**Background**

Contract sprayers and larger growers need to treat fields that are too wet, steep or small for a tractor. They want an agricultural spraying quadcopter that two people can bring in a pickup, set up at the field edge and keep working all day. We build farm machines, with a metal shop and a plastics shop of our own, and expect to sell 400 a year. It is a middle-priced professional product: cost matters, but a lost spraying day costs the owner more.

**Goals**

- Carry 20 litres of spray, and a payload of up to 25 kg.
- Fly for 12 minutes with 20 litres, at 7,800 W from a 51.8 V battery.
- Spray at least 4.5 litres a minute through the flat-fan tips that the trade already stocks.
- Pack down without tools to 1.3 × 1.3 m and 0.9 m high.
- Let the crew exchange the spray tank and the battery without tools.
- Hold its height over uneven crops, detect obstacles ahead, and show the pilot the view in front and behind.

**Constraints**

- Ready to fly with its battery but no liquid: 37.2 kg. Take-off mass: 63.6 kg at most.
- Rotor speed: 3,300 rpm at most. Each rotor's mounting must hold 280 N of lift.
- On the ground, the nozzles stay at least 200 mm clear of stubble and mud.
- It works outdoors in the wet, in its own spray mist, and is hosed down. Farm chemicals must not reach metal that they would corrode from inside.
- Our moulds can't form threads, and we don't run carbon-filled moulding compounds.

## Design

**What the air and the battery demand**

Our first parts estimate is 40 kg dry, not 37.2 kg, so I size for 60 kg with 20 litres. Each rotor then lifts 147 N. With 965 mm rotors the ideal hover power is 5.4 kW (four times 147 N × 9.2 m/s of induced flow). That leaves blades, motors and controllers a combined efficiency of 69 % within 7.8 kW, which is demanding. Rotors of 800 mm would need 6.5 kW, or 83 %, which isn't realistic. So 965 mm stays.

The structural case is 280 N at one rotor. On a 636 mm arm that is 178 N·m at the arm's root.

**Getting four long arms into a pickup**

The rotor axes stand 1,304 mm apart across and 1,443 mm along. The discs clear each other by 339 mm, and the nearest antenna post by about 180 mm. Fixed arms therefore exceed 1.3 m even with the blades laid back.

Folding the arms in mirrored pairs fails too. The front pivots are about 400 mm apart, so two arms of 636 mm at one height would cross on the nose. Instead each arm turns the same way, like a pinwheel, and takes one side of the body: nose, flank, tail, flank. The price is a sequence: an arm can finish only once the next one has swung about 80° out of its way.

**Locking an arm by hand**

Each arm turns on an 8 mm shoulder screw, 31 mm beside its axis. A latch pin in a clearance hole would rattle. A collar on an M52 × 3 thread instead pulls a 3° cone over a tongue on the corner block, and so draws the arm's 56 mm end against the block. Across that end 178 N·m is a couple of at least 3.2 kN. The collar overlaps the tongue by 13.5 mm, so five turns, or 15 mm, free the arm. An O-ring rubbing on the tube resists loosening. A forgotten collar could drop the aircraft, so it belongs on the preflight checklist, and a sealed plunger switch in each corner block feels the collar's front face. Standing on the frame, it closes only when the arm is out and the collar home. Its M5 barrel is screwed in until it closes within the collar's last third of a turn, and its thin tail plugs into the arm's signal lead behind the block. The flight controller doesn't start the motors until all four switches have closed, but a switch never stops them in flight.

The arm is a bought 45 × 41 mm carbon-fibre tube. Where it leaves its spigot it carries 280 N × 0.503 m = 141 N·m, or 51 MPa.

**A frame round a tank that lifts out**

The load shrinks in flight, so the tank sits in the middle, its centre 5 mm from the rotors' midpoint. The 11 kg battery stands behind it, with pumps and electronics in the nose. A battery standing on the tank would reach about 1.0 m. Lying flat there it would fit, but would have to come off before every tank change.

The tank's shoulder rests on two side beams of 20 × 65 × 2.5 mm box section. If all the mass hung at mid-length, each would carry 280 N × 0.72 m = 202 N·m, or 40 MPa beside a rivet-nut hole. A welded frame would soften the 6061-T6 at the joints. I glue and screw the beams onto tenons of milled corner blocks.

Each skid is one bent 22 mm tube, clamped in sockets under the corner blocks.

**Rotors that fold and stay in one piece**

A geared drive would allow smaller motors, but adds four gearboxes to seal. A bought direct-drive motor kit gives 8 N·m rated and 13 N·m peak. Hover with 25 kg needs an estimated 7.2 N·m at 2,550 rpm. Scaled by speed squared, 3,300 rpm needs 12 N·m. At 85 rpm per volt the peak draws 13 / 0.112 = 116 A, within the controller's 150 A. Two 6001 bearings carry the shaft.

Each blade turns on a 12 mm steel sleeve between two milled plates, and flight straightens it. Carbon-filled compounds are ruled out, so the blades are moulded in PA6-GF30, with thick sections for stiffness in torsion. A blade pulls an estimated 3.5 kN at top speed, which puts an estimated 58 MPa in the eye round its pivot. The 13 mm root is cored from below so that it can be moulded. Flutter is estimated to begin near 4,400 rpm, only a third above top speed.

**Spray without a boom**

A boom would have to fold separately and cross the folded arms. Each motor instead carries a hanger with two nozzles 200 mm apart. Eight standard 110-015 flat-fan tips at 0.675 litres a minute give 5.4, matched by two diaphragm pumps of 2.7. At 4.5 bar a pump does 20 W of work, and its motor gives 50 W (0.12 N·m at 4,000 rpm).

The liquid runs in hose inside the aluminium stem, so the metal stays dry. Tank and necks are HDPE. The tank is rotationally moulded, which suits a large hollow piece at 400 a year. Its threaded necks are turned and spin-welded on, since the moulds can't form them.

**Choosing processes at 400 a year**

Pieces that come four or eight to an aircraft justify moulds if they are plastic: pod shells, controller housings, forks, blades. The ASA covers are moulded as well, with leaning shut-offs round their notches. Metal joints, mounts and hubs are milled or turned from 6061, and the beams are sawn from box section of the same alloy. Decks, brackets and ducts are laser-cut 5052, bent along straight lines.

**Sensors, power and leads**

I buy the radars, cameras, compass, collar switches, receiver, radio, pumps, flow meter and battery. Obstacle radar and front camera hang under the nose, and the ground radar is clamped to the front crossbar. A micro servo tilts the rear camera: 22 g at even 10 mm off its axis needs 0.002 N·m, and it is rated for 0.06.

Two 25 mm² leads run side by side in one side duct to a distribution board, so that their magnetic fields largely cancel. In each arm the leads and the hose lie in a loose helix, which pays out as the arm folds. A slit rubber bush grips them at the frame. Every arm lead ends in a plug that passes the 24 mm bore, so an arm is changed without soldering. The controllers sit under the rotors, with their heat sinks in the downwash.

**Assembly and service**

Beams and corner blocks are glued first, then come collar switches, skids, decks with their boards, and the pump tray. Arms are finished on the bench, pinned to the corners and plugged in. Ducts and covers close over the leads. The tank drops in until two latches snap, then propellers and battery follow.

To remove the tank, the crew parts the suction coupling, unplugs the level probe, sets back two latches and lifts. The battery has two latches and lifts out by its handle.

**Check against the brief**

- 20 litres: to be tested; the estimate is 22.8 to the brim.
- 37.2 kg dry: missed, at an estimated 40 kg. With a larger pack to come there is no cheap cure: would the buyer take an aircraft of about 44 kg dry, with 19.6 kg of payload and 8.5 kW or more in hover?
- 25 kg payload: missed within 63.6 kg, which leaves 23.6 kg. Twenty litres of water fit only if the larger pack adds no more than 3.6 kg and the scales confirm the 40 kg. With the present cells it would add 4 kg, which leaves 19.6 kg, so 20 litres would need lighter cells.
- 12 minutes at 7,800 W: missed. 51.8 V × 30 Ah / 7,800 W is just under 12 minutes to an empty pack, though spraying lightens the aircraft. The flight controller lands it when a fifth of the charge is left, which leaves 9.6 minutes, so the pack must grow. At 63.6 kg and the same 69 % efficiency, hover takes 7.8 kW × (63.6 / 60)^1.5 = 8.5 kW, so the larger pack misses the 7,800 W as well, and by more if that efficiency isn't reached. Twelve minutes above the reserve then take 8.5 kW × 0.2 h / 0.8 = 2.13 kWh, or 41 Ah. At the present 11 kg for 30 Ah, that adds 4 kg.
- 4.5 litres a minute: to be tested. The nominal 5.4 uses the pumps' full rating.
- Packed size: met, about 1.04 × 1.14 × 0.80 m of the 1.3 × 1.3 × 0.9 m.
- No tools for packing, tank or battery: met; collars, blades, latches and coupling work by hand.
- 280 N per mounting: to be tested. Even trebled at a hole, the beams' 40 MPa is half the 240 MPa yield of 6061-T6, and the tube's 51 MPa is far below the several hundred usual for carbon fibre. The fold joint needs a pull test, and first a sum of the grip that a hand gives the collar.
- 3,300 rpm: to be tested, with a first rotor on a stand, for strength and flutter. On a full pack an unloaded motor could reach 5,000 rpm (58.8 V × 85), so the controllers need a speed limit first. The blades' creep and fatigue life is yet to be worked out.
- Nozzles 200 mm clear: met only on bare, firm ground, at 224 mm. Stubble or sinking beyond 24 mm breaks it, so the buyer must name a stubble height and the skids grow to suit.
- Height keeping, obstacle detection and views: equipment fitted, to be tested in flight.
- Wet and chemicals: missed inside the beams, where drain holes let spray reach the aluminium and zinc-plated rivet nuts. The nuts must become stainless, set in sealant, and the beams be waxed inside once glued. The rest is to be tested.
- Working all day: not shown; the number of packs and the charger must be settled.
- Cost: not costed; to be priced before release.

A quadcopter also can't stay level after losing a rotor. That hazard stays open: the buyer must be asked whether it rules out four rotors. To limit it, the flight controller must be set to keep the aircraft inside a mapped boundary, no higher than 10 m and no faster than 7 m/s, and to stop the motors once it has tipped past 60°. A fall from 10 m lasts 1.4 s and carries it 10 m on. The boundary lies 30 m back from people, because the other rotors push it sideways before they stop.

The model that follows still has the 30 Ah pack. The larger one waits for the buyer's answer, and for its cells, size and place in the bay to be worked out.

design.py (build123d, millimetres) builds the pieces and their assembly, and ends with product, the parts list, where each made piece names the folder of its shop programs. Its other words: bodies: what moves as one, the first standing still; joins: how the copies of a body hold; joints: a tree, each at 0 in the pose drawn; stops: copies that meet at the end of a range; cables: drawn only; order: each copy with the way it comes from, and how far; show: about six seconds of the product at work; yearly: how many are made in a year; spec: the ratings, loads, sizes and flows of such a product; drives: what moves each axis; tools: tool points with their payload; balances: it walks, flies, swims or balances. Part 1 of 5:

FILE: design.py
"""Agricultural spraying quadcopter, 20 litres, with four arms that fold like a pinwheel. The nose faces -y."""
import functools
from math import acos, asin, atan, atan2, copysign, cos, degrees, hypot, radians, sin, sqrt, tan

from build123d import *


CUT, KEEP = Mode.SUBTRACT, Mode.INTERSECT
X, Y, Z = Vector(1, 0, 0), Vector(0, 1, 0), Vector(0, 0, 1)
SIDES = (-1, 1)
ROOT2 = sqrt(2)
CLEAR = {2: 2.4, 3: 3.4, 4: 4.5, 5: 5.5, 6: 6.6}  # clearance holes, ISO 273
G18, G18_PITCH = 9.73, 0.907  # pipe thread G1/8, ISO 228
G14, G14_PITCH = 13.16, 1.337  # G1/4
LEAD_IN, WIDE_LEAD_IN = 0.5, 1  # chamfers of the fits
NUT_WASHER = (6.4, 12, 1.6)  # bridges the 8 mm hole under each shoulder screw's nut

# Layout
MOTOR_X, MOTOR_Y, ARM_Z = 652, 721.5, 548
ARM_L = 636  # from the fold's pivot to the rotor's axis
HEADINGS = (225, 315, 45, 135)  # front left, front right, rear right, rear left, as seen from ahead
ROOT_X, ROOT_Y = MOTOR_X - ARM_L / ROOT2, MOTOR_Y - ARM_L / ROOT2

# Frame
BEAM_W, BEAM_H, BEAM_WALL = 20, 65, 2.5
BEAM_X = 180
BEAM_Y = BEAM_X + MOTOR_Y - MOTOR_X
FRAME_TOP, FRAME_LOW = ARM_Z + BEAM_H / 2, ARM_Z - BEAM_H / 2
FRAME_FRONT = BEAM_Y + BEAM_W / 2
NODE = (BEAM_X - ROOT_X) * ROOT2  # where the beams' centre lines cross, along the arm
TENON_FROM, TENON_TO, TENON_PLAY, GLUE_LINE = 40, 74, 0.5, 0.1  # epoxy fills the play, which takes up the extrusion's tolerance
TENON_SCREW_AT, TENON_SCREW_Z = 60, 24
BLOCK_H, BLOCK_HALF = BEAM_H - 2 * BEAM_WALL - TENON_PLAY, 29
BLOCK_POCKET = (-55, -14, 17.5, 8.5, 4)  # from, to, half width, corner radius, roof
CABLE_BORE, CABLE_LEAD_IN = 24, 1.5
CLIP_X, CLIP_REACH, CLIP_T, CLIP_R, CLIP_GAP, CLIP_HARDNESS = 117, 120, 18, 39, 40, "64 Shore D"
CLIP_FOOT, CLIP_SCREWS = (44, 37, 4), 16
DECK_T, BAY_T, BAY_FRONT, DECK_HALF = 2, 3, 105, 191
DECK_SCREWS = [(s * BEAM_X, -y) for s in SIDES for y in (130, 165)] + [(s * 90, -BEAM_Y) for s in SIDES]
BAY_SCREWS = [(x, -y) for x, y in DECK_SCREWS]
TRAY_T, TRAY_Z, TRAY_HALF, TRAY_Y = 1.5, 497, 146, (-253, -126)
TRAY_SCREWS = [(s * BEAM_X, y) for s in SIDES for y in (-140, -165)]
BRACKET_T, BRACKET_SCREW_X, BRACKET_SCREW_IN = 3, 24, 3
COVER_SCREW_X = 42  # a driver passes between flow meter and pump once the tank is out
RIVET_NUTS = {4: (6, 6.9, 0.5, 8.7, 4.5), 5: (7, 7.9, 0.6, 9.9, 5.5)}  # hole, head, its height, length as set, thread
HARNESS_AT, HARNESS_Z, HARNESS_ROOM, HARNESS_WALL = (-94, 94), 537.6, (11, 41), 1.2
DUCT_T, DUCT_R, DUCT_HALF, DUCT_KNEE, DUCT_LIP, DUCT_EDGE, DUCT_SCREW_Y = 1.5, 2, 100, 562, 14, 188, 70  # shields the harness along each side beam, and guides the tank
HARNESS_BUSH, BUSH_GRIP, BUSH_SLOT = (28, 2, 6), 0.3, 1.4  # flange, its thickness, length of the plug

# Arm fold
TUBE_D, TUBE_BORE, TUBE_FROM, TUBE_TO = 45, 41, 68, 574
PIVOT_Y, PIVOT_D, PIVOT_L, LUG_R, BARREL_H = 31, 8, 60, 9, 40
BUSH_D, BUSH_L, BUSH_FLANGE, PIVOT_WASHER = 10, 8.5, (15, 1), (8.4, 16, 1.6)
LUG_GAP = BARREL_H + 2 * BUSH_FLANGE[1] + 0.2
NECK_R, FLAT_Y, TONGUE_L = 28, -14, 37.5
CONE_FROM, CONE_ANGLE = 24, 3
FLAT_PLAY, CONE_TAKE_UP = 0.3, 3  # the collar bears on the tongue alone, and so draws the butt faces together
THREAD_D, THREAD_PITCH, THREAD_FROM = 52, 3, 45  # M52 x 3
SPIGOT_TO, SPIGOT_BORE, CROSS_PIN_X, CROSS_PIN_L = 133, 33, 76, 6
COLLAR_R, COLLAR_TO, COLLAR_TURNS, FLUTES, FLUTE_D, FLUTE_DEPTH, FLUTE_L = 35, 90, 5, 12, 10, 2.5, 45
O_RING_X, O_RING_CORD = 84.5, 2
SWITCH_AT, SWITCH_D, SWITCH_DEPTH, SWITCH_BARREL, SWITCH_TIP = 22.3, 5, 12, 20, 2  # the collar's switch: as far aside as below the arm's axis, it passes the neck
SWITCH_NOTCH = (-30, -17, -25, -12, 3)  # lets its tail into the corner block's pocket

# Motor mount and motor, measured from the rotor's axis on the arm's centre line
CLAMP_AT, CLAMP_T, CLAMP_R, CLAMP_SCREW_Y, PINCH_Z, PINCH_HALF, SLIT = (-120, -74), 16, 28, 14, -31, 10, 3
CLAMP_BORE = TUBE_D + 0.1  # slides over the ground tube until it is pinched
CLOCK_PIN = (4, 16)  # through each clamp into the tube: it sets the rotor's axis upright
PLATE_Z, PLATE_T, PLATE_HALF, PLATE_R, PLATE_FROM, PLATE_SINK = 36, 8, 22, 40, -140, 3
BASE_Z = PLATE_Z + PLATE_T
MOTOR_PCD, LEAD_AT, LEAD_HOLE = 47, -38, 13
PILOT_D, PILOT_H, WAVE_WASHER = 27.9, 1.6, (23, 27.6, 0.3, 1.4)  # the washer: inside, outside, sheet, working height
BASE_R, BASE_FLANGE, BASE_TOP = 46, 4, 78
STATOR_D, STATOR_BORE, STATOR_Z, STATOR_H, COIL_HEAD, SLOTS = 96, 60, 54, 24, 3.5, 24
BEARING_BORE, BEARING_D, BEARING_W = 12, 28, 8  # 6001
BEARING_SEAT, BEARING_JOURNAL = BEARING_D - 0.02, BEARING_BORE + 0.006  # P6, which a 60 K rise just takes up, and k5; the bearings have C3 play for them
BEARING_Z = (BASE_Z + PILOT_H + WAVE_WASHER[3], BASE_TOP - 2 - BEARING_W)
SPACER_L, BEARING_TOP = BEARING_Z[1] - BEARING_Z[0] - BEARING_W, BEARING_Z[1] + BEARING_W
BELL_R, BELL_LOW, RING_TOP, BELL_UNDER, BELL_TOP, RING_BORE, POLES = 55, 51, 81, 84, 88, 104, 28
BOSS_R, HUB_Z, SHAFT_HEAD = 21, 101, (16, 4)
HUB_PCD, HUB_LOW_T, HUB_TOP_T, POST_D, HUB_PAD = 31, 6, 5, 8, (28, 5, 14)  # the pad round each blade screw's head: across, high, well
BLADE_PIVOT, ROTOR_D, ROOT_R, ROOT_T, SLEEVE_D, BLADE_LAND = 40, 965, 18, 13, 12, 0.6
BLADE_PIN, BLADE_PIN_L = 8, 25  # shoulder screw ISO 7379, shorter than the hub, so that its nut clamps both plates solid on the sleeve
BLADE_WASHER, BLADE_PLAY = (SLEEVE_D + 0.2, 32, 1), 0.2
DISC_SPRING, SPRING_WELL = (12.2, 25, 0.7, 1.6), (26, 1.1)  # inside, outside, sheet, free height; 0.3 down it presses with 400 N, and the blade turns at 1 N m
HUB_GAP = ROOT_T + 2 * BLADE_WASHER[2] + BLADE_PLAY
HUB_TOP_Z, SPRING_Z = HUB_Z + HUB_LOW_T + HUB_GAP, HUB_Z + HUB_LOW_T - SPRING_WELL[1]
GATE_FLAT = 0.3  # where the gate is cut off
# The thick root is cored from below, between ribs along the neck and between spokes that make the eye carry as one ring
ROOT_SKIN, ROOT_GROOVE_Y, ROOT_GROOVE_W, ROOT_FAN = 4, 11.5, (2.4, 6), (20, 86)
ROOT_GROOVES = [(5, ROOT_GROOVE_Y, 14), (7, 4, 4), (7, -4, -6), (5, -ROOT_GROOVE_Y, -16)]  # start, and place across at the two ends of the fan
EYE_CORES, EYE_CORE_R, EYE_CORE_D = 7, 12.5, 3  # round the eye's inner half
BLADE_Z = HUB_TOP_Z - BLADE_WASHER[2] - ROOT_T / 2
# from the pivot, leading edge, trailing edge, pitch angle, thickness, camber, drop; the sections are 8 to 9 % thick, for stiffness in torsion
BLADE_ROWS = [(6, 16.5, -16.5, 0, 12.6, 0, 0), (20, 18.5, -21, 0, 12.4, 0, 0), (38, 20, -29, 10, 11.4, 0.6, 0), (62, 22, -42, 20, 9, 2, 0), (90, 26, -56, 23, 7, 3.2, 0),
              (125, 26, -55, 21, 6.2, 3.4, 0), (180, 24, -49, 17, 5.7, 3, 0), (250, 20, -42, 13.5, 5.1, 2.4, 0), (320, 16, -34, 10.5, 4.3, 1.8, 1), (380, 12, -27, 9.5, 3.2, 1.3, 2),
              (420, 8, -22, 8.5, 2.4, 1, 3), (ROTOR_D / 2 - BLADE_PIVOT, 0, -16, 7.5, 1.6, 0.4, 3)]

# Pod, controller housing and hanger, measured in the same way
POD_WALL, POD_TAIL, POD_FLOOR = 2, -150, -50
POD_ROWS = [(-54, 58, 30, 57, 31), (-36, 66, 37, 62, 33), (27, 80, 43, 64, 33), (52, 54, 30, 53, 27)]  # height, nose, half widths at the nose, the motor and the tail
POD_SIDE = [(POD_TAIL, -30, 4), (POD_TAIL + 8, -43, 4), (-48, -43, 3), (-44, POD_FLOOR, 3), (36, POD_FLOOR, 3), (40, -43, 3), (95, -43), (95, 49.5), (-32, 49.5, 20), (-54, 43.5, 20), (POD_TAIL, 43, 4)]
POD_CHAMFER_Z, POD_CHAMFER = (-2, -44), [(-112, 35, 34), (-84, 37, 30), (-56, 50, 30), (-28, 62, 30), (0, 64, 30), (48, 64, 30), (96, 64, 30)]  # along, half widths at the two heights
POD_INLET = 30  # round the stem's seat: lets the motor's air in, and water out
POD_SCREWS = [(CLAMP_AT[0], 12, CLAMP_R), (-9, 1, 30)]  # along, height, distance of the seat from the middle
POD_BRACKET_T, POD_BRACKET_FOOT, POD_BRACKET_W, POD_BRACKET_END, CLINCH_NUT = 2, (66, 36), 20, 7, (4.2, 0.9, 6.3, 1.5)  # the nut: shank, its length, body, its height
LAMP_AT, LAMP_SIZE = -112, (44, 18)
ESC_FROM, ESC_TO, ESC_HALF, ESC_TOP, ESC_WALL, ESC_SPLIT = -287, -159, 28, 50, 2.4, 0.6
ESC_MID = (ESC_FROM + ESC_TO) / 2
ESC_SIZE, ESC_SINK, ESC_SCREW = (112, 42, 17), (88, 34), 51
FIN_PITCH, FIN_T, FIN_H, FIN_BLOCK = 4.5, 2, 3.6, (30, 6.6)  # the housing's ribs carry on the row of the sink's fins
ESC_PLUGS, ESC_PLUG_H = {"signal": (-257, 6), "plus": (-246, 10), "minus": (-234, 10)}, 6  # along, and across
PHASE_AT, PHASE_PITCH, LAMP_LEAD_AT = -204, 5.4, (-214, -8.5)
STRAP_FROM, STRAP_TO = -277, -163
ESC_EARS = [(x, s * 30) for x in (-252, -190) for s in SIDES]
STRAP_EAR_T, EYES_AT, EYE_Z, EYE_D, AERIAL_AT, AERIAL_Z = 4, (-267, -172), -32, 7, -226, -35
STRAP_WINDOWS, STRAP_RAIL = ((-257, -236), (-216, -182)), 7
AERIAL_THREAD = (6, 12)
SEAT_D, SEAT_LOW = 20, -87
SEAT_FLANGE, SEAT_BORE, HANGER_POST, HOSE_GROMMET = (68, 5), 13, (8, 60, 7), (5.8, 10, 12.5, 1.5)  # the post: across flats, length, stud; the grommet: bore, hole, lip, its height
HANGER_POSTS = [(a * 27, b * 11) for a in SIDES for b in SIDES]  # the hanger hangs from the motor plate, clear of the pod and the motor's screws
SEAT_TOP = PLATE_Z - HANGER_POST[1] - POD_BRACKET_T
STEM_D, STEM_WALL, STEM_TOP, STEM_LOW, STEM_PLAY, STEM_RELIEF = 16, 3, -34, -182, 0.25, (13, 4.5)
STEM_SCREW_Z, STEM_SCREW_TURN = (-40, -173.5), 135  # two screws in one line hold and clock stem and fork; the seat has a hole for each hand
FORK_TOP, FORK_LOW, FORK_PORT, PORT_SEAT, CARTRIDGE_SEAT = -167, -221, -196, 10.2, (10, 10)
FORK_HALF, FORK_SWEEP, FORK_END_LOW, FORK_END_TOP, FORK_KNEES = 100, 20, -252, -233, (12, 90)
FORK_LOBE = [(17, -230), (33, -232), (37, -231)]
VALVE_DROP, NOZZLE_L, CAP_THREAD, CAP_PITCH = 26, 53, 17.46, 1.5875  # 11/16-16 UN, whose 15.7 mm core passes the tip's flange

# Landing gear
LEG_D, LEG_WALL, LEG_LEAN, FOOT_R, FOOT_X, FOOT_Y, FOOT_L = 22, 1.5, 20, 22, 302, 274, 38
LEG_SLOPE = tan(radians(LEG_LEAN)) / ROOT2
SKID_R, SKID_KNEE, SKID_RISE, SKID_CLIMB = 60, 221, 128, 58
SOCKET_Z = ARM_Z - BLOCK_H / 2
SOCKET_AT = (FOOT_X - LEG_SLOPE * (SOCKET_Z - FOOT_R) - ROOT_X) * ROOT2
SOCKET_R, SOCKET_HEAD, SOCKET_L, SOCKET_SEAT, SOCKET_SCREW_Y = 15, 16, 50, 12, 22.5
SOCKET_LUG, SOCKET_PINCH, SAW_D, SAW_W, SAW_AT = (23.5, 8), (18, (-30, -43)), 50, 1.5, (30, -35)
SOCKET_BORE = LEG_D + 0.25  # the anodised tube, up to 0.15 over its size, slides in to the floor
BAR_D, BAR_WALL, BAR_Z, BAR_SHORT = 16, 1.5, 237, 16
BAR_X = FOOT_X - LEG_SLOPE * (BAR_Z - FOOT_R)
BAR_Y, BAR_L = BAR_X + MOTOR_Y - MOTOR_X, 2 * (BAR_X - BAR_SHORT)
TIE_W, TIE_T, RADAR_LEAD_D, LEG_TIES, BAR_TIES = 3.6, 0.8, 2.5, (70, 215), (70, 170)  # the ground radar's lead runs behind leg and crossbar
TEE_RISE = degrees(asin(sin(radians(LEG_LEAN)) / ROOT2))
TEE_L, TEE_BRANCH, TEE_WALL, TEE_SPLIT, TEE_LUG_T = 84, 48, 2.6, 0.3, 4
TEE_LUGS = [(18, 33), (18, -33), (39, -4)]
TEE_PEG_AT, TEE_PEG_HOLE = 32, 5  # pegs tie the crossbar to the leg
SADDLE_L, SADDLE_HALF, SADDLE_T, SADDLE_SCREWS = 86, 24, 3, [(a * 30, b * 17) for a in SIDES for b in SIDES]

# Tank: height, half width, front, back, corner radius
TANK_WALL, TANK_PART_Y, TANK_HALF, TANK_FRONT, TANK_BACK = 4.5, -20, 153, -112, 102
TANK_LOW = [(335, 66, -58, 20, 14), (339, 76, -67, 30, 20), (361, 92, -80, 56, 22), (370, 112, -90, 70, 24), (402, 149, -110, 98, 24), (414, TANK_HALF, TANK_FRONT, TANK_BACK, 24),
            (530, TANK_HALF, TANK_FRONT, TANK_BACK, 24), (563, TANK_HALF, -101, 91, 24), (FRAME_TOP, BEAM_X - BEAM_W / 2 + 0.5, -96, 86, 24)]  # the flare centres it between the side beams
TANK_HIGH = [(FRAME_TOP, 196, -108, 98, 20), (FRAME_TOP + 6, 200, TANK_FRONT, TANK_BACK, 24), (672, 200, TANK_FRONT, TANK_BACK, 24), (692, 193, -108, 98, 24), (712, 171, -90, 88, 24), (717, 158, -76, 78, 20)]
TANK_LEDGE, TANK_GROOVE = 499, (144, 511, 520)  # a groove in each flank takes a latch: its floor, and the heights of its roof
TANK_STOP_H, TANK_PLAY, TANK_STOP_FROM = 20, 1.5, 128  # lips of the two decks hold the tank fore and aft
FILLER_AT, FILLER_TILT = (214, TANK_PART_Y, 748), 32
FILLER_RAMP = (70, 61)  # the shoulder ramps down round the neck, between these distances from its axis
FILLER_PAD = [*TANK_HIGH[:3], (691, 190.5, -105.5, 95.5, 24), (710, 169.5, -88.5, 86.5, 24), (714.5, 157.5, -75.5, 77.5, 20)]
NECK_D, NECK_PITCH, NECK_MOUTH, NECK_L, CAP_H, CAP_WALL, GASKET_T, GASKET_SHEET = 105, 4, 88, 132, 20, 3, 2, 2.5
CAP_LUGS, CAP_LUG_H = 14, 3.9
CAP_PILOT = 3  # a plain mouth sets the filler cap square on its neck before the thread starts
NECK_WELD, NECK_SPIGOT = -22, 4  # the threaded necks are spin-welded on
CAP_SKIRT, CAP_UNDERCUT, THREAD_DEPTH = 3, 0.2, 0.56  # the caps' threads are cut, and run out in a groove one pitch wide
SUMP_D, SUMP_PITCH, SUMP_Z, SUMP_FROM, SUMP_TO, SUMP_MOUTH, SUMP_NECK = 40, 3, 325, -90, -12, 24, 16
PROBE_Z, PROBE_HOLE, PROBE_FLANGE, SUMP_BLEND, SHOULDER_BLEND = 321, 16, 2, 1.5, 3
VENT_AT, VENT_HOLE = (0, 27), 6
OUTLET_BOSS, COUPLING_L, INSERT_D, INSERT_L = (21, 4), 13, 9.5, 11  # the coupling ends within the tank's outline, so that the tank lifts straight out

# Covers
COVER_WALL, SHUT_OFF, NOSE_NOTCH = 2.5, 4, 18  # the notches' sides lean, so that the moulds can shut in them
HOOD_LOW, HOOD_NOTCH, HOOD_HALF, HOOD_BACK, HOOD_SEAM = 572, 585, 207, -122, 630
# height, inset at the front, the sides and the back, drop of the inner face
HOOD_ROWS = [(HOOD_LOW, 0, 0, 0, 0), (622, 1.5, 1.5, 1.5, 0), (630, 3.5, 3.5, 2.5, 0.8), (637, 10, 9, 4, 1.9), (645, 32, 20, 6, 2.4), (654, 76, 38, 9, 2.5), (661, 132, 66, 13, 2.5)]
NOSE_HALF, NOSE_Y, NOSE_CORNER_Y, NOSE_LOW = 161, -355, -319, 497
NOSE_ROWS = [(NOSE_LOW - 4, 41), (NOSE_LOW + 9, 29), (573, 28), (HOOD_SEAM + 3, 1.5)]  # height, set-back of the front
SCOOP_HALF, SCOOP_ROWS = 20, [(-10, 0), (100, 0), (120, 2.5), (165, 15)]  # half height of its floor; along the folded arm, rise of the floor
POST_AT, POST_TOP, POST_FALL = (165, -246), 686, 26  # the hood falls away from each post outward, and so many degrees forward
# height, diameter, shift up the hood's slope, lean with it, drop of the inner face
POST_ROWS = [(POST_TOP, 27, 0, 0, 2.5), (658, 32, 0, 16, 0.5), (649, 37.5, 1, 19, 1), (639, 60, 9, 19, 1.8)]
HOOD_SCREWS = [(s * 194.5, y) for s in SIDES for y in (-140, -175)]
TAIL_HALF, TAIL_DEPTH = 92, 38

# Equipment
BATTERY_HALF, BATTERY_Y, BATTERY_Z, BATTERY_LIP, BATTERY_LID, BATTERY_CHAMFER = 110, (121, 229), (375, 655), 7, (2, 30), 6
BAY_TOP, DECK_TOP = FRAME_TOP + BAY_T, FRAME_TOP + DECK_T
RAIL_X, RAIL_SIZE, RAIL_LOW, RAIL_SCREW_Z, RAIL_TAPER = 55, (12, 15), 455, (ARM_Z - 22, ARM_Z + 8), (16, 4, 5)  # the taper: length, at each side, in front
PLUG_Y, PLUG_H, PLUG_SCREW_X, CONTACTS = 272, 24, 30, [(a * 15, b * 6) for a in SIDES for b in SIDES]
LATCH_SIZE, LATCH_FLANGE, LATCH_SCREW, LATCH_STROKE = (24, 16, 17.5), (40, 2.5), (16, 14), 9
BOLT_W, BOLT_Z, BOLT_TAIL, BOLT_TAB = 12, (7.3, 15.3), 13, (6, 12)
BATTERY_LATCH_AT, BATTERY_BOLT_L, TANK_LATCH_X, TANK_BOLT_L = (126, sum(BATTERY_Y) / 2), 8, BEAM_X - LATCH_SCREW[0], 18
PUMP_AT, PUMP_Z, PAD_T, PUMP_SCREWS, PUMP_SLIDE = (72, -178), 526, 2, 21, 14  # each pump slides in onto its tube to the flow meter
METER_HALF, METER_Y, METER_TOP, METER_SCREWS = 28, (-213, -143), 570, (-200, -156)
HOSE_TEE = (0, PUMP_AT[1], 440)
CAMERA_Z, CAMERA_SIZE, CAMERA_SCREW_X = 473, (66, 38, 45), 22
RADAR_Z, RADAR_SIZE, RADAR_SCREWS = 413, (98, 30, 62), [(a * 35, b * 22) for a in SIDES for b in SIDES]
TILT_AT, SERVO_X, SERVO_EARS, SERVO_SIZE, SERVO_AX = (BEAM_Y, 478), -28, (-19.2, 8.6), (22.8, 12.2), 6.1
SPLINE_D, SPLINE_TOP, SPLINE_THREAD_L = 4.8, 14.8, 4.5  # the micro servo's output, with M2 in its end
CAMERA_WELL_D, CAMERA_WELL_Z, CAMERA_LEAD_Y = 4.5, SPLINE_TOP + 1.5, BEAM_Y - 6  # the rear camera's lead leaves beside its screw's well
POWER_AT, POWER_SIZE, POWER_T, POWER_LIFT, STANDOFF_D = (0, -172), (130, 76), 2, 8, 5.4
# Each arm lead has a round plug of its own, which passes the fold's bore beside the other leads
ARM_POLES, ARM_PLUG_SIZE, ARM_PLUG_Z, PUMP_PLUG_SIZE = {-29: "plus", -17: "minus", 17: "minus", 29: "plus"}, (36, 11, 16), 6, (28, 10, 5.2)  # place on the power board; length, across, length of the socket
ARM_PLUGS = [(s, y) for s in SIDES for y in ARM_POLES]
PLUG_FROM, PLUG_PINS, SUPPLY_PLUG = 48, 51, (38, -22)
TERMINAL_X, TERMINAL_Y = (12, 28), {"plus": 22, "minus": 6}  # both main leads leave on the right and run side by side, so that their fields cancel
ARM_PIN_D, XT30_PINS, TERMINAL_PINS = 5, (5, 1.9), (2.54, 1.475)  # pitch and hole
TERMINAL_GRID = [(a * TERMINAL_PINS[0], b * TERMINAL_PINS[0]) for a in range(-2, 3) for b in range(-2, 3)]
POWER_HOLES = [(a * 34, b * 33) for a in SIDES for b in SIDES]
POWER_TOP, LUG_Z, LUG_END = POWER_LIFT + POWER_T, 18, 49  # the board's top over the deck; the main lead over the board
COVER_SIZE, COVER_POST, COVER_RIM, FOAM_T = (189, 88), (5.5, 30, 6), 2, 3  # the rim squeezes its foam gasket by a third
COVER_NOTCH, SEAL_FROM, SEAL_T, SEAL_SQUEEZE, SEAL_SLIT = [(37, COVER_RIM), (34.5, 37, 4)], 90.5, 8, 1.2, 0.2
MAIN_LEAD_D, ARM_LEAD_D, PUMP_LEAD_D, SUPPLY_LEAD_D, PHASE_D = 10, 6, 4, 3, 5  # 25, 10, 1, 0.5 and 8 mm2
IN_BORE = {"plus": (-5, 3.8, ARM_LEAD_D), "minus": (-5, -3.8, ARM_LEAD_D), "signal": (1.5, 7.6, 3), "hose": (5, 0, 8), "aerial": (1.5, -7.6, 3)}  # across and up in an arm's bore, and diameter
BREATHER_HOLE, BREATHER_AT = 3, (0, -15)  # in the power cover and the box's lid
BOX_AT, BOX_SIZE, BOX_WALL, BOX_BACK, DAMPER_D, DAMPER_H, LID_T = (0, -278), (116, 74, 25.5), 2.5, 6, 12, 10, 3
BOX_BOSS, BOX_FOAM_T = (6, 1), 1.5  # the lid stops on four bosses
BOX_CORNERS = [(a * 52, b * 31) for a in SIDES for b in SIDES]
DAMPERS = [(a * 52, b * 15) for a in SIDES for b in SIDES]
CONTROL_SIZE, CONTROL_T, CONTROL_Y, CONTROL_Z, CONTROL_THREAD = (88, 62), 1.6, -2, 8, 5.2
CONTROL_HOLES = [(a * 39, b * 26) for a in SIDES for b in SIDES]
# Each of the flight controller's leads lies in a split gland, and ends in a latching plug of its own that pulls out upward
BOX_NOTCH, BOX_SEAL_SQUEEZE, SLOT_PITCH, PLUG_ROWS, BOX_PLUG_H = (82, 7), 0.7, 4, (9, 23, 16), 3
BOX_LEADS = {"RTK receiver": 3, "rail B": 3, "front left arm": 3, "rear left arm": 3, "left pump": 3, "front radar": 3, "level probe": 2.5, "servo": 2.5, "pack": 2.5, "flow meter": 3,
             "relief valve": 2.5, "ground radar": 2.5, "rear camera": 2.5, "front camera": 3, "right pump": 3, "rear right arm": 3, "front right arm": 3, "rail A": 3, "radio": 3}  # from left to right, with their diameters
BOX_PLUGS = {name: (slot * SLOT_PITCH, PLUG_ROWS[abs(slot) % len(PLUG_ROWS)]) for slot, name in enumerate(BOX_LEADS, -(len(BOX_LEADS) // 2))}  # on the board
BOX_SEAL_H = (BOX_NOTCH[1] + BOX_BOSS[1]) / 2
BOX_LEAD_H = BOX_SIZE[2] - BOX_NOTCH[1] + BOX_SEAL_H
MODULE_AT, MODULE_SIZE, MODULE_SCREW = (92, -279), (56, 34, 18), 20
COMPASS_Y, COMPASS_SIZE = 36, (36, 18, 8)  # on the ground radar, behind the crossbar and far from the heavy leads
DECK_HOLE_Y = -229
DECK_WINDOW = [(114, -216, 5), (138, -216, 5), (138, -199, 4), (168.5, -199, 5), (168.5, -128, 5), (114, -128, 5)]  # for the harness


# Drawing aids: each acts on the piece that is being built
def outline(points, plane=Plane.XY):
    """A closed wire through (x, y) or (x, y, corner radius)."""
    corners, ends, edges = [Vector(*p[:2]) for p in points], [], []
    for k, (p, c) in enumerate(zip(points, corners)):
        a, b = (corners[k - 1] - c).normalized(), (corners[(k + 1) % len(points)] - c).normalized()
        r, half = p[2] if len(p) > 2 else 0, acos(max(-1, min(1, a.dot(b)))) / 2
        ends.append((c + a * r / tan(half), c + (a + b).normalized() * (r / sin(half) - r), c + b * r / tan(half)) if r else (c, None, c))
    for (start, middle, end), following in zip(ends, ends[1:] + ends[:1]):
        if middle is not None:
            edges.append(Edge.make_three_point_arc(start, middle, end))
        if (following[0] - end).length > 1e-6:
            edges.append(Edge.make_line(end, following[0]))
    return Wire(edges).transform_shape(plane.reverse_transform)


def inset(points, by):
    """The same outline, moved inward."""
    corners, out = [Vector(*p[:2]) for p in points], []
    sense = copysign(1, sum(a.cross(b).Z for a, b in zip(corners, corners[1:] + corners[:1])))
    for k, (p, c) in enumerate(zip(points, corners)):
        a, b = (c - corners[k - 1]).normalized(), (corners[(k + 1) % len(points)] - c).normalized()
        q = c + Z.cross(a + b) * (sense * by / (1 + a.dot(b)))
        out.append((q.X, q.Y, max(p[2] - by * sense * copysign(1, a.cross(b).Z), 0.5) if len(p) > 2 and p[2] else 0))
    return out


def both(half):
    """An outline that is symmetric about x = 0, from its right half."""
    return half + [(-p[0], *p[1:]) for p in half[::-1] if p[0]]


def rect(x0, x1, y0, y1, r=0):
    return [(x0, y0, r), (x1, y0, r), (x1, y1, r), (x0, y1, r)]


def centred(w, h, r=0, at=(0, 0)):
    return rect(at[0] - w / 2, at[0] + w / 2, at[1] - h / 2, at[1] + h / 2, r)


def polar(r, count, start=0):
    return [(r * cos(radians(start + 360 * k / count)), r * sin(radians(start + 360 * k / count))) for k in range(count)]


def pad(points, start, end, plane=Plane.XY, mode=Mode.ADD, draft=0):
    """Extrudes an outline between two heights over a plane; with draft it narrows toward the end."""
    wire = outline(points, plane.offset(start))
    if draft:
        return loft([Face(wire), Face(outline(inset(points, abs(end - start) * tan(radians(draft))), plane.offset(end)))], ruled=True, mode=mode)
    return extrude(Face(wire), abs(end - start), plane.z_dir * copysign(1, end - start), mode=mode)


def peg(at, d, length, way=Z, mode=Mode.ADD, draft=0):
    """A cylinder from a point along a direction; with draft it narrows on its way."""
    with Locations(Plane(at, z_dir=way)):
        if draft:
            return Cone(d / 2, d / 2 - length * tan(radians(draft)), length, align=(Align.CENTER, Align.CENTER, Align.MIN), mode=mode)
        return Cylinder(d / 2, length, align=(Align.CENTER, Align.CENTER, Align.MIN), mode=mode)


def bore(at, d, length, way=Z, draft=0):
    return peg(at, d, length, way, CUT, draft)


def mouth(at, d, way=Z, size=LEAD_IN):
    """The lead-in of a bore."""
    return bore(at, d + 2 * size, size, way, 45)


def spin(profile, mode=Mode.ADD, at=(0, 0, 0), way=Z):
    """Revolves a profile of (radius, height) about an axis."""
    seat = Plane(at, z_dir=way)
    return revolve(Face(outline(profile, Plane(at, seat.x_dir, -seat.y_dir))), Axis(at, way), mode=mode)


def ring_profile(inner, outer, low, high):
    return rect(inner / 2, outer / 2, low, high)


def solid_of(rows, ruled=True):
    """A loft through (outline, height) rows."""
    return Solid.make_loft([outline(points, Plane.XY.offset(z)) for points, z in rows], ruled)


def polar_pattern(shape, count, mode=Mode.ADD, start=0):
    add([shape.rotate(Axis.Z, start + 360 * k / count) for k in range(count)], mode=mode)


def cone_r(x):
    """Radius of the locking cone."""
    return NECK_R - (x - CONE_FROM) * tan(radians(CONE_ANGLE))


# Frame
def beam_holes(length):
    """Holes in a beam's outer wall for the tenon screws: along, height."""
    return [(s * (length / 2 + TENON_FROM - TENON_SCREW_AT), t * TENON_SCREW_Z) for s in SIDES for t in SIDES]


SIDE_BEAM_L, CROSS_BEAM_L = 2 * (BEAM_Y - TENON_FROM), 2 * (BEAM_X - TENON_FROM)
# A beam lies along x with its outer wall toward -y. Holes: place, direction, diameter; rivet nuts: place, direction, thread.
SIDE_BEAM_HOLES = [((x, -BEAM_W / 2, z), Y, CLEAR[5]) for x, z in beam_holes(SIDE_BEAM_L)]
SIDE_BEAM_NUTS = [*[((s * CLIP_SCREWS, -BEAM_W / 2, 0), Y, 5) for s in SIDES],
                  *[((s * y, 0, BEAM_H / 2), -Z, 4) for x, y in DECK_SCREWS if x == BEAM_X for s in SIDES],
                  *[((s * y, 0, -BEAM_H / 2), Z, 4) for x, y in TRAY_SCREWS if x == BEAM_X for s in SIDES],
                  *[((s * y, 0, -BEAM_H / 2), Z, 4) for y in (LATCH_SCREW[1], DUCT_SCREW_Y) for s in SIDES]]  # seats that stay empty drain the beam
CROSS_BEAM_HOLES = [*[((x, -BEAM_W / 2, z), Y, CLEAR[5]) for x, z in beam_holes(CROSS_BEAM_L) + [(CLIP_X + CLIP_SCREWS, 0)]],
                    *[((s * COVER_SCREW_X, t * BEAM_W / 2, 0), -t * Y, d) for s in SIDES for t, d in ((-1, CLEAR[4]), (1, 9))]]
CROSS_BEAM_NUTS = [((CLIP_X - CLIP_SCREWS, -BEAM_W / 2, 0), Y, 5),
                   *[((s * RAIL_X, BEAM_W / 2, z - ARM_Z), -Y, 4) for s in SIDES for z in RAIL_SCREW_Z],
                   *[((x, 0, BEAM_H / 2), -Z, 4) for x, y in DECK_SCREWS if y == -BEAM_Y],
                   *[((x, BRACKET_SCREW_IN, -BEAM_H / 2), Z, 4) for x in (-BRACKET_SCREW_X, 0, BRACKET_SCREW_X)]]


def beam(length, holes, nuts):
    with BuildPart() as part:
        pad(centred(BEAM_W, BEAM_H, BEAM_WALL), -length / 2, length / 2, Plane.YZ)
        pad(centred(BEAM_W - 2 * BEAM_WALL, BEAM_H - 2 * BEAM_WALL), -length / 2, length / 2, Plane.YZ, CUT)
        for at, way, d in holes:
            bore(at, d, 2 * BEAM_WALL, way)
        for at, way, thread in nuts:
            hole, head, sink = RIVET_NUTS[thread][:3]
            bore(at, hole, 2 * BEAM_WALL, way)
            bore(at, head + 0.1, sink, way)
    return part.part


def make_side_beam():
    return beam(SIDE_BEAM_L, SIDE_BEAM_HOLES, SIDE_BEAM_NUTS)


def make_cross_beam():
    return beam(CROSS_BEAM_L, CROSS_BEAM_HOLES, CROSS_BEAM_NUTS)


def on_beam(along, out, side):
    """A point of the corner block: along a beam from the node, and out from its centre line."""
    return NODE + (out - along) / ROOT2, side * (along + out) / ROOT2


TENON_T, TENON_OUT = BEAM_W - 2 * BEAM_WALL - TENON_PLAY, BEAM_W / 2 - BEAM_WALL - GLUE_LINE  # the screws draw each tenon against the beam's outer wall
TENON_HOLES = [((*on_beam(along, TENON_OUT, s), z), Vector(-1, -s, 0) / ROOT2) for s in SIDES
               for along, z in ((TENON_SCREW_AT, TENON_SCREW_Z), (TENON_SCREW_AT, -TENON_SCREW_Z), (BEAM_X - CLIP_X - CLIP_SCREWS, 0))]
BLOCK_BACK = on_beam(TENON_FROM - 5, TENON_OUT - TENON_T, 1)[0]
FORK_SLOT = (-LUG_R - 1.5, 13.4)  # floor and inner wall of the slot between the lugs


def block_plan():
    def tenon(s):
        return [(*on_beam(BLOCK_HALF * ROOT2 - TENON_OUT, TENON_OUT, s), 8.5), (*on_beam(TENON_TO, TENON_OUT, s), 3), (*on_beam(TENON_TO, TENON_OUT - TENON_T, s), 3), (*on_beam(TENON_FROM - 5, TENON_OUT - TENON_T, s), 8.5)]
    top = PIVOT_Y + LUG_R
    return [(0, -BLOCK_HALF), (0, PIVOT_Y - LUG_R), (LUG_R, PIVOT_Y - LUG_R, 3), (LUG_R, top, LUG_R), (-12, top, 6), (-23, BLOCK_HALF, 8.5), *tenon(1), *tenon(-1)[::-1]]


def make_corner_block():
    start, end, half, r, roof = BLOCK_POCKET
    with BuildPart() as part:
        spin([(0, 0), (NECK_R, 0), (NECK_R, CONE_FROM), (cone_r(TONGUE_L), TONGUE_L), (0, TONGUE_L)], way=X)  # the tongue
        pad(rect(0, TONGUE_L, FLAT_Y - FLAT_PLAY, NECK_R + 1), -NECK_R - 1, NECK_R + 1, mode=CUT)
        pad(block_plan(), -BLOCK_H / 2, BLOCK_H / 2)
        pad(rect(FORK_SLOT[1], 60, -LUG_GAP / 2, LUG_GAP / 2, 6.5), FORK_SLOT[0], 20, Plane.YZ, CUT)
        pad(rect(start, end, -half, half, r), -BLOCK_H / 2, BLOCK_H / 2 - roof, mode=CUT)
        pad(rect(*SWITCH_NOTCH), -BLOCK_H / 2, 3.3 - SWITCH_AT, mode=CUT)
        bore((0, -SWITCH_AT, -SWITCH_AT), SWITCH_D, 22, -X)
        bore((0, 0, 0), CABLE_BORE, 70, -X)
        mouth((0, 0, 0), CABLE_BORE, -X, CABLE_LEAD_IN)
        bore((0, PIVOT_Y, -BLOCK_H / 2), PIVOT_D, BLOCK_H)
        mouth((0, PIVOT_Y, BLOCK_H / 2), PIVOT_D, -Z)
        pad(both([(LUG_GAP / 2, LUG_R - WIDE_LEAD_IN), (LUG_GAP / 2 + WIDE_LEAD_IN, LUG_R)]), PIVOT_Y - LUG_R, PIVOT_Y + LUG_R, Plane.ZX, CUT)  # leads the knuckle into the fork
        for s in SIDES:
            tip = Plane((*on_beam(TENON_TO, 0, s), 0), (-1, s, 0), (1, s, 0))
            for t in SIDES:
                pad([(0, t * BLOCK_H / 2), (-WIDE_LEAD_IN, t * BLOCK_H / 2), (0, t * (BLOCK_H / 2 - WIDE_LEAD_IN))], -BEAM_W / 2, BEAM_W / 2, tip, CUT)
            bore((SOCKET_AT, s * SOCKET_SCREW_Y, -BLOCK_H / 2), CLEAR[5], BLOCK_H)
        for at, way in TENON_HOLES:
            bore(at, 5, TENON_T, way)
    return part.part


def make_collar_switch():
    """Drawn pressed by the collar; z = 0 is the corner block's face."""
    barrel, tip = SWITCH_D / 2, SWITCH_TIP / 2
    with BuildPart() as part:
        spin([(0, -SWITCH_DEPTH), (barrel, -SWITCH_DEPTH), (barrel, SWITCH_BARREL), (tip, SWITCH_BARREL), (tip, CONE_FROM - 0.5), (tip - 0.5, CONE_FROM), (0, CONE_FROM)])
    return part.part


def make_harness_bush():
    """Slotted, so that it goes round an arm's leads; pushed into the corner block it grips them, and a fold draws only on their helix in the arm."""
    (flange, thick, length), r = HARNESS_BUSH, CABLE_BORE / 2 + BUSH_GRIP
    with BuildPart() as part:
        spin([(0, -thick), (flange / 2, -thick), (flange / 2, 0), (r, 0), (r, length - WIDE_LEAD_IN), (r - WIDE_LEAD_IN, length), (0, length)])
        for x, y, d in IN_BORE.values():
            bore((x, y, -thick), d - BUSH_GRIP, thick + length)
            pad(rect(0, flange / 2, -BUSH_SLOT / 2, BUSH_SLOT / 2), -thick, length, Plane((x, y, 0), (x, y, 0), Z), CUT)
    return part.part


def make_arm_clip():
    """Reaches along x from its foot; the folded arm lies along z in its jaws."""
    width, height, thick = CLIP_FOOT
    jaw, tip = TUBE_D / 2 + 0.2, CLIP_REACH + 24
    shank = [(0, -height / 2), (6, -height / 2), (12, -23, 4), (CLIP_REACH - 20, -23), (CLIP_REACH - 20, 23), (12, 23, 4), (6, height / 2), (0, height / 2)]
    with BuildPart() as part:
        pad(shank, 0, CLIP_T / 2, draft=1)
        peg((CLIP_REACH, 0, 0), 2 * CLIP_R, CLIP_T / 2, draft=1)
        pad(rect(0, thick, -height / 2, height / 2), 0, width / 2, draft=0.6)
        pad(rect(tip, tip + 40, -60, 60), 0, CLIP_T, mode=CUT, draft=-1)
        bore((CLIP_REACH, 0, 0), 2 * jaw, CLIP_T, draft=-14)  # flared, since the arm lies askew
        pad([(CLIP_REACH, -CLIP_GAP / 2), (CLIP_REACH + 11, -CLIP_GAP / 2), (tip + 4, -27), (tip + 4, 27), (CLIP_REACH + 11, CLIP_GAP / 2), (CLIP_REACH, CLIP_GAP / 2)], 0, CLIP_T, mode=CUT, draft=-1)
        for x0, x1 in ((13, 34), (37, 58), (61, 80)):
            for y0, y1 in ((-20, -8.5), (-5.5, 5.5), (8.5, 20)):
                pad(rect(x0, x1, y0, y1, 1.5), CLIP_T / 2, 1.5, mode=CUT, draft=1)
        for angle in (76, 111, 146, 180, 214, 249, 284):
            pocket = [(CLIP_REACH + r * cos(radians(angle + a)), r * sin(radians(angle + a)), 1.2) for r, a in ((28.5, -13), (36.8, -14), (36.8, 14), (28.5, 13))]
            pad(pocket, CLIP_T / 2, 1.5, mode=CUT, draft=1)
        pad(rect(thick, 10, -15, 15, 1.2), CLIP_T / 2, 1.5, mode=CUT, draft=1)
        bore((-1, 0, CLIP_SCREWS), CLEAR[5], thick + 2, X)
        mirror(about=Plane.XY)
    return part.part


# Arm fold
def knuckle_profile():
    relief, spigot = THREAD_D / 2 - 2.2, TUBE_BORE / 2 - 0.1
    return [(NECK_R, 0), (NECK_R, CONE_FROM - CONE_TAKE_UP), (cone_r(TONGUE_L + CONE_TAKE_UP), TONGUE_L), (relief, TONGUE_L), (relief, THREAD_FROM - 2), (THREAD_D / 2, THREAD_FROM), (THREAD_D / 2, TUBE_FROM - 2),
            (THREAD_D / 2 - 2, TUBE_FROM), (spigot, TUBE_FROM), (spigot, SPIGOT_TO - 1), (spigot - 1, SPIGOT_TO)]


def make_knuckle():
    with BuildPart() as part:
        spin([(0, 0), *knuckle_profile(), (0, SPIGOT_TO)], way=X)
        pad([(-LUG_R, 20), (LUG_R, 20), (LUG_R, PIVOT_Y + LUG_R, LUG_R), (-LUG_R, PIVOT_Y + LUG_R, LUG_R)], -BARREL_H / 2, BARREL_H / 2)
        pad(rect(-1, TONGUE_L + 1, -NECK_R - 1, FLAT_Y), -NECK_R, NECK_R, mode=CUT)  # the flat for the tongue
        bore((0, 0, 0), CABLE_BORE, SPIGOT_TO, X)
        mouth((0, 0, 0), CABLE_BORE, X, CABLE_LEAD_IN)
        bore((THREAD_FROM, 0, 0), SPIGOT_BORE, SPIGOT_TO, X)
        bore((0, PIVOT_Y, -BARREL_H / 2), BUSH_D, BARREL_H)
        for s in SIDES:
            mouth((0, PIVOT_Y, s * BARREL_H / 2), BUSH_D, -s * Z)
        bore((CROSS_PIN_X, 0, -TUBE_D / 2), 4, TUBE_D)
    return part.part


COLLAR_OUTSIDE = [(33, CONE_FROM), (COLLAR_R, CONE_FROM + 10), (COLLAR_R, COLLAR_TO - 14), (27.5, COLLAR_TO)]  # the flat front face presses the switch
COLLAR_BORE, O_RING_GROOVE = TUBE_D + 0.4, (TUBE_D + 3.4, 2.65)


def make_lock_collar():
    groove, width = O_RING_GROOVE
    with BuildPart() as part:
        spin([*COLLAR_OUTSIDE, (COLLAR_BORE / 2, COLLAR_TO), (COLLAR_BORE / 2, TUBE_FROM + 6), (THREAD_D / 2 + 0.3, TUBE_FROM + 6), (THREAD_D / 2 + 0.3, TUBE_FROM),
              (THREAD_D / 2, TUBE_FROM), (THREAD_D / 2, THREAD_FROM), (cone_r(THREAD_FROM - 1), THREAD_FROM - 1), (NECK_R, CONE_FROM)])
        mouth((0, 0, CONE_FROM), 2 * NECK_R)
        mouth((0, 0, TUBE_FROM + 6), COLLAR_BORE, size=WIDE_LEAD_IN)
        spin(ring_profile(TUBE_D, groove, O_RING_X - width / 2, O_RING_X + width / 2), CUT)
        for x, y in polar(COLLAR_R - FLUTE_DEPTH + FLUTE_D / 2, FLUTES):
            bore((x, y, CONE_FROM), FLUTE_D, FLUTE_L)
    return part.part


def make_arm_tube():
    with BuildPart() as part:
        spin(ring_profile(TUBE_BORE, TUBE_D, TUBE_FROM, TUBE_TO), way=X)
        bore((CROSS_PIN_X, 0, -TUBE_D), 4, 2 * TUBE_D)
        pad(centred(84, 22, 11, (ARM_L + ESC_MID, 0)), 0, TUBE_D, mode=CUT)  # the controller's leads
        bore((ARM_L + AERIAL_AT, 0, 0), 8, TUBE_D, -Z)
        for x in CLAMP_AT:
            bore((ARM_L + x, 0, 0), CLOCK_PIN[0], TUBE_D)
    return part.part

# Motor mount and motor
def make_tube_clamp():
    with BuildPart() as part:
        pad(both([(PINCH_HALF, PINCH_Z - 7, 2), (PINCH_HALF, PINCH_Z + 5, 3.5), (CLAMP_R, -15, 14), (CLAMP_R, 21, 8), (PLATE_HALF - 2, PLATE_Z)]), -CLAMP_T / 2, CLAMP_T / 2)
        bore((0, 0, -CLAMP_T), CLAMP_BORE, 2 * CLAMP_T)
        pad(rect(-SLIT / 2, SLIT / 2, -50, 0), -CLAMP_T, CLAMP_T, mode=CUT)
        bore((0, PINCH_Z, 0), CLEAR[4], PINCH_HALF, X)
        bore((0, PINCH_Z, 0), 4, PINCH_HALF, -X)
        bore((0, 0, 0), CLOCK_PIN[0], PLATE_Z, Y)
        for s in SIDES:
            mouth((0, 0, s * CLAMP_T / 2), CLAMP_BORE, -s * Z)
            bore((s * CLAMP_SCREW_Y, PLATE_Z, 0), 5, 13, -Y)
            bore((s * CLAMP_R, POD_SCREWS[0][1], 0), 3, 12, -s * X)
    return part.part


PLATE_SCREWS = [(x, s * CLAMP_SCREW_Y) for x in CLAMP_AT for s in SIDES]
MOTOR_SCREWS = polar(MOTOR_PCD / 2, 4, 45)
BASE_VENTS, BASE_VENT_D, BASE_WAIST = polar(22, 4), 11, 24  # air from the pod passes plate and base, and leaves by the bell's slots


def plate_plan():
    half = [(PLATE_FROM, PLATE_HALF, 5), (-48, PLATE_HALF, 25), (-20, PLATE_R - 5, 25), (PLATE_R - 5, PLATE_R - 5, 30)]
    return half + [(x, -y, r) for x, y, r in half[::-1]]


def make_motor_plate():
    with BuildPart() as part:
        pad(plate_plan(), PLATE_Z, BASE_Z)
        peg((0, 0, BASE_Z), PILOT_D, PILOT_H)
        for places, d in (([(0, 0)], 22), ([(LEAD_AT, 0)], LEAD_HOLE), (PLATE_SCREWS + MOTOR_SCREWS, CLEAR[5]), (BASE_VENTS, BASE_VENT_D), (HANGER_POSTS, 5)):
            for at in places:
                bore((*at, PLATE_Z), d, PLATE_T + PILOT_H)
        for at in PLATE_SCREWS:
            bore((*at, BASE_Z), 10.5, PLATE_SINK, -Z)
    return part.part


BASE_OUTSIDE = [(BASE_R, BASE_Z), (BASE_R, BASE_Z + BASE_FLANGE), (STATOR_BORE / 2 + 1, BASE_Z + BASE_FLANGE), (STATOR_BORE / 2 + 1, STATOR_Z), (STATOR_BORE / 2 - 0.02, STATOR_Z),
                (STATOR_BORE / 2 - 0.02, BASE_TOP - 1), (STATOR_BORE / 2 - 1, BASE_TOP)]


def make_motor_base():
    seat = BEARING_SEAT / 2
    with BuildPart() as part:
        spin([*BASE_OUTSIDE, (BASE_WAIST / 2, BASE_TOP), (BASE_WAIST / 2, BEARING_TOP), (seat, BEARING_TOP), (seat, BASE_Z + 0.4), (seat + 0.4, BASE_Z)])
        for at in MOTOR_SCREWS:
            bore((*at, BASE_Z), 5, 14)
        for at in BASE_VENTS:
            bore((*at, BASE_Z), BASE_VENT_D, BASE_TOP - BASE_Z)
        bore((LEAD_AT, 0, BASE_Z), LEAD_HOLE, BASE_FLANGE)
    return part.part


def make_stator():
    """Laminated core with a coil on each of its teeth."""
    with BuildPart() as part:
        spin(ring_profile(STATOR_BORE, STATOR_BORE + 8, STATOR_Z, STATOR_Z + STATOR_H))
        tooth = pad([(33, -2), (45, -2), (46, -5), (STATOR_D / 2 - 0.3, -5), (STATOR_D / 2, 0), (STATOR_D / 2 - 0.3, 5), (46, 5), (45, 2), (33, 2)], STATOR_Z, STATOR_Z + STATOR_H, mode=Mode.PRIVATE)
        coil = pad(rect(-4.3, 4.3, STATOR_Z - COIL_HEAD, STATOR_Z + STATOR_H + COIL_HEAD, 3), 34.5, 44.5, Plane.YZ, Mode.PRIVATE)
        polar_pattern(tooth.fuse(coil), SLOTS)
    return part.part


def make_magnet_ring():
    with BuildPart() as part:
        spin(ring_profile(RING_BORE, 2 * BELL_R, BELL_LOW, RING_TOP))
        for z in range(BELL_LOW + 6, RING_TOP, 6):  # fine bands
            spin(ring_profile(2 * BELL_R - 0.6, 2 * BELL_R, z - 0.4, z + 0.4), CUT)
        polar_pattern(pad(rect(STATOR_D / 2 + 0.7, RING_BORE / 2 + 0.5, -4.6, 4.6), STATOR_Z, STATOR_Z + STATOR_H, mode=Mode.PRIVATE), POLES)
    return part.part


HUB_SCREWS = polar(HUB_PCD / 2, 4, 45)
BELL_LIP, BELL_SLOTS, BELL_SLOT_W, BELL_HUB_R = 3, 8, 24, 8.2


def make_motor_bell():
    lip = RING_BORE / 2 - 0.02
    with BuildPart() as part:
        spin([(BEARING_BORE / 2, BEARING_TOP), (BELL_HUB_R, BEARING_TOP), (BELL_HUB_R, BELL_UNDER), (lip - 3, BELL_UNDER), (lip - 3, RING_TOP - BELL_LIP), (lip, RING_TOP - BELL_LIP), (lip, RING_TOP), (BELL_R, RING_TOP),
              (BELL_R, BELL_TOP - 1.5), (BELL_R - 1.5, BELL_TOP), (BOSS_R, BELL_TOP), (BOSS_R, HUB_Z), (BEARING_BORE / 2 + 0.4, HUB_Z), (BEARING_BORE / 2, HUB_Z - 0.4)])
        polar_pattern(pad(rect(40, 60, -BELL_SLOT_W / 2, BELL_SLOT_W / 2), BASE_TOP - 1, BELL_UNDER, mode=Mode.PRIVATE), BELL_SLOTS, CUT)
        for at in HUB_SCREWS:
            bore((*at, BELL_UNDER), 4, HUB_Z - BELL_UNDER)
    return part.part


SHAFT_LOW, SHAFT_PRESS = BEARING_Z[0] + 0.3, 0.04
SHAFT_PROFILE = [(BEARING_BORE / 2 - 0.5, SHAFT_LOW), (BEARING_JOURNAL / 2, SHAFT_LOW + 0.5), (BEARING_JOURNAL / 2, BASE_TOP + 1), (BEARING_BORE / 2 + SHAFT_PRESS / 2, BASE_TOP + 2), (BEARING_BORE / 2 + SHAFT_PRESS / 2, HUB_Z),
                 (SHAFT_HEAD[0] / 2 - 0.02, HUB_Z), (SHAFT_HEAD[0] / 2 - 0.02, HUB_Z + SHAFT_HEAD[1] - 0.5), (SHAFT_HEAD[0] / 2 - 0.5, HUB_Z + SHAFT_HEAD[1])]
END_WASHER, BLADE_SLEEVE = (CLEAR[5], 15.8, 3), (BLADE_PIN + 0.1, SLEEVE_D, HUB_GAP + SPRING_WELL[1])  # inside, outside, length
INNER_SPACER, OUTER_SPACER = (BEARING_BORE + 0.1, 15.8, SPACER_L - 0.02), (BASE_WAIST, BEARING_D - 0.2, SPACER_L)  # the shorter one preloads the pair


def make_motor_shaft():
    with BuildPart() as part:
        spin([(0, SHAFT_LOW), *SHAFT_PROFILE, (0, HUB_Z + SHAFT_HEAD[1])])
        bore((0, 0, SHAFT_LOW), 5, 15)
    return part.part


def sleeve(inner, outer, length):
    with BuildPart() as part:
        spin(ring_profile(inner, outer, 0, length))
    return part.part


def make_end_washer():
    return sleeve(*END_WASHER)


def make_outer_spacer():
    return sleeve(*OUTER_SPACER)


def make_inner_spacer():
    return sleeve(*INNER_SPACER)


def make_wave_washer():
    inner, outer, sheet, height = WAVE_WASHER
    wave = (height - sheet) / 2
    rims = [Edge.make_spline([(x, y, wave + wave * cos(3 * atan2(y, x))) for x, y in polar(d / 2, 36)], periodic=True) for d in (inner, outer)]
    with BuildPart() as part:
        extrude(Face.make_surface_from_curves(*rims), sheet, Z)
    return part.part


def make_blade_sleeve():
    return sleeve(*BLADE_SLEEVE)


def make_blade_spring():
    """Its inner edge stands on z = 0, its outer edge presses on the lower washer's steel back."""
    inner, outer, sheet, free = DISC_SPRING
    with BuildPart() as part:
        spin([(inner / 2, 0), (outer / 2, free - sheet), (outer / 2, free), (inner / 2, sheet)])
    return part.part


BLADE_PIVOTS = [(s * BLADE_PIVOT, 0) for s in SIDES]


def hub_plan():
    quarter = [(BLADE_PIVOT + ROOT_R, ROOT_R, ROOT_R), (25, ROOT_R, 10), (14, BOSS_R, 10)]
    return both([(x, -y, r) for x, y, r in quarter[::-1]] + quarter)


def hub_plate(thickness, bosses, boss, well, floor):
    """Bosses (across, high) stand on it; each blade's pivot lies in a well."""
    with BuildPart() as part:
        pad(hub_plan(), 0, thickness)
        for at in bosses:
            peg((*at, thickness), *boss)
        for at in HUB_SCREWS:
            bore((*at, 0), CLEAR[4], thickness + boss[1])
        bore((0, 0, 0), SHAFT_HEAD[0], thickness)
        mouth((0, 0, 0), SHAFT_HEAD[0])
        for at in BLADE_PIVOTS:
            bore((*at, 0), BLADE_PIN, thickness)
            bore((*at, floor), well, thickness + boss[1])
            mouth((*at, floor), BLADE_PIN, -Z)
    return part.part


LOWER_HUB = (HUB_LOW_T, HUB_SCREWS, (POST_D, HUB_GAP), SPRING_WELL[0], SPRING_Z - HUB_Z)
UPPER_HUB = (HUB_TOP_T, BLADE_PIVOTS, HUB_PAD[:2], HUB_PAD[2], HUB_TOP_T)


def make_lower_hub():
    return hub_plate(*LOWER_HUB)


def make_upper_hub():
    return hub_plate(*UPPER_HUB)
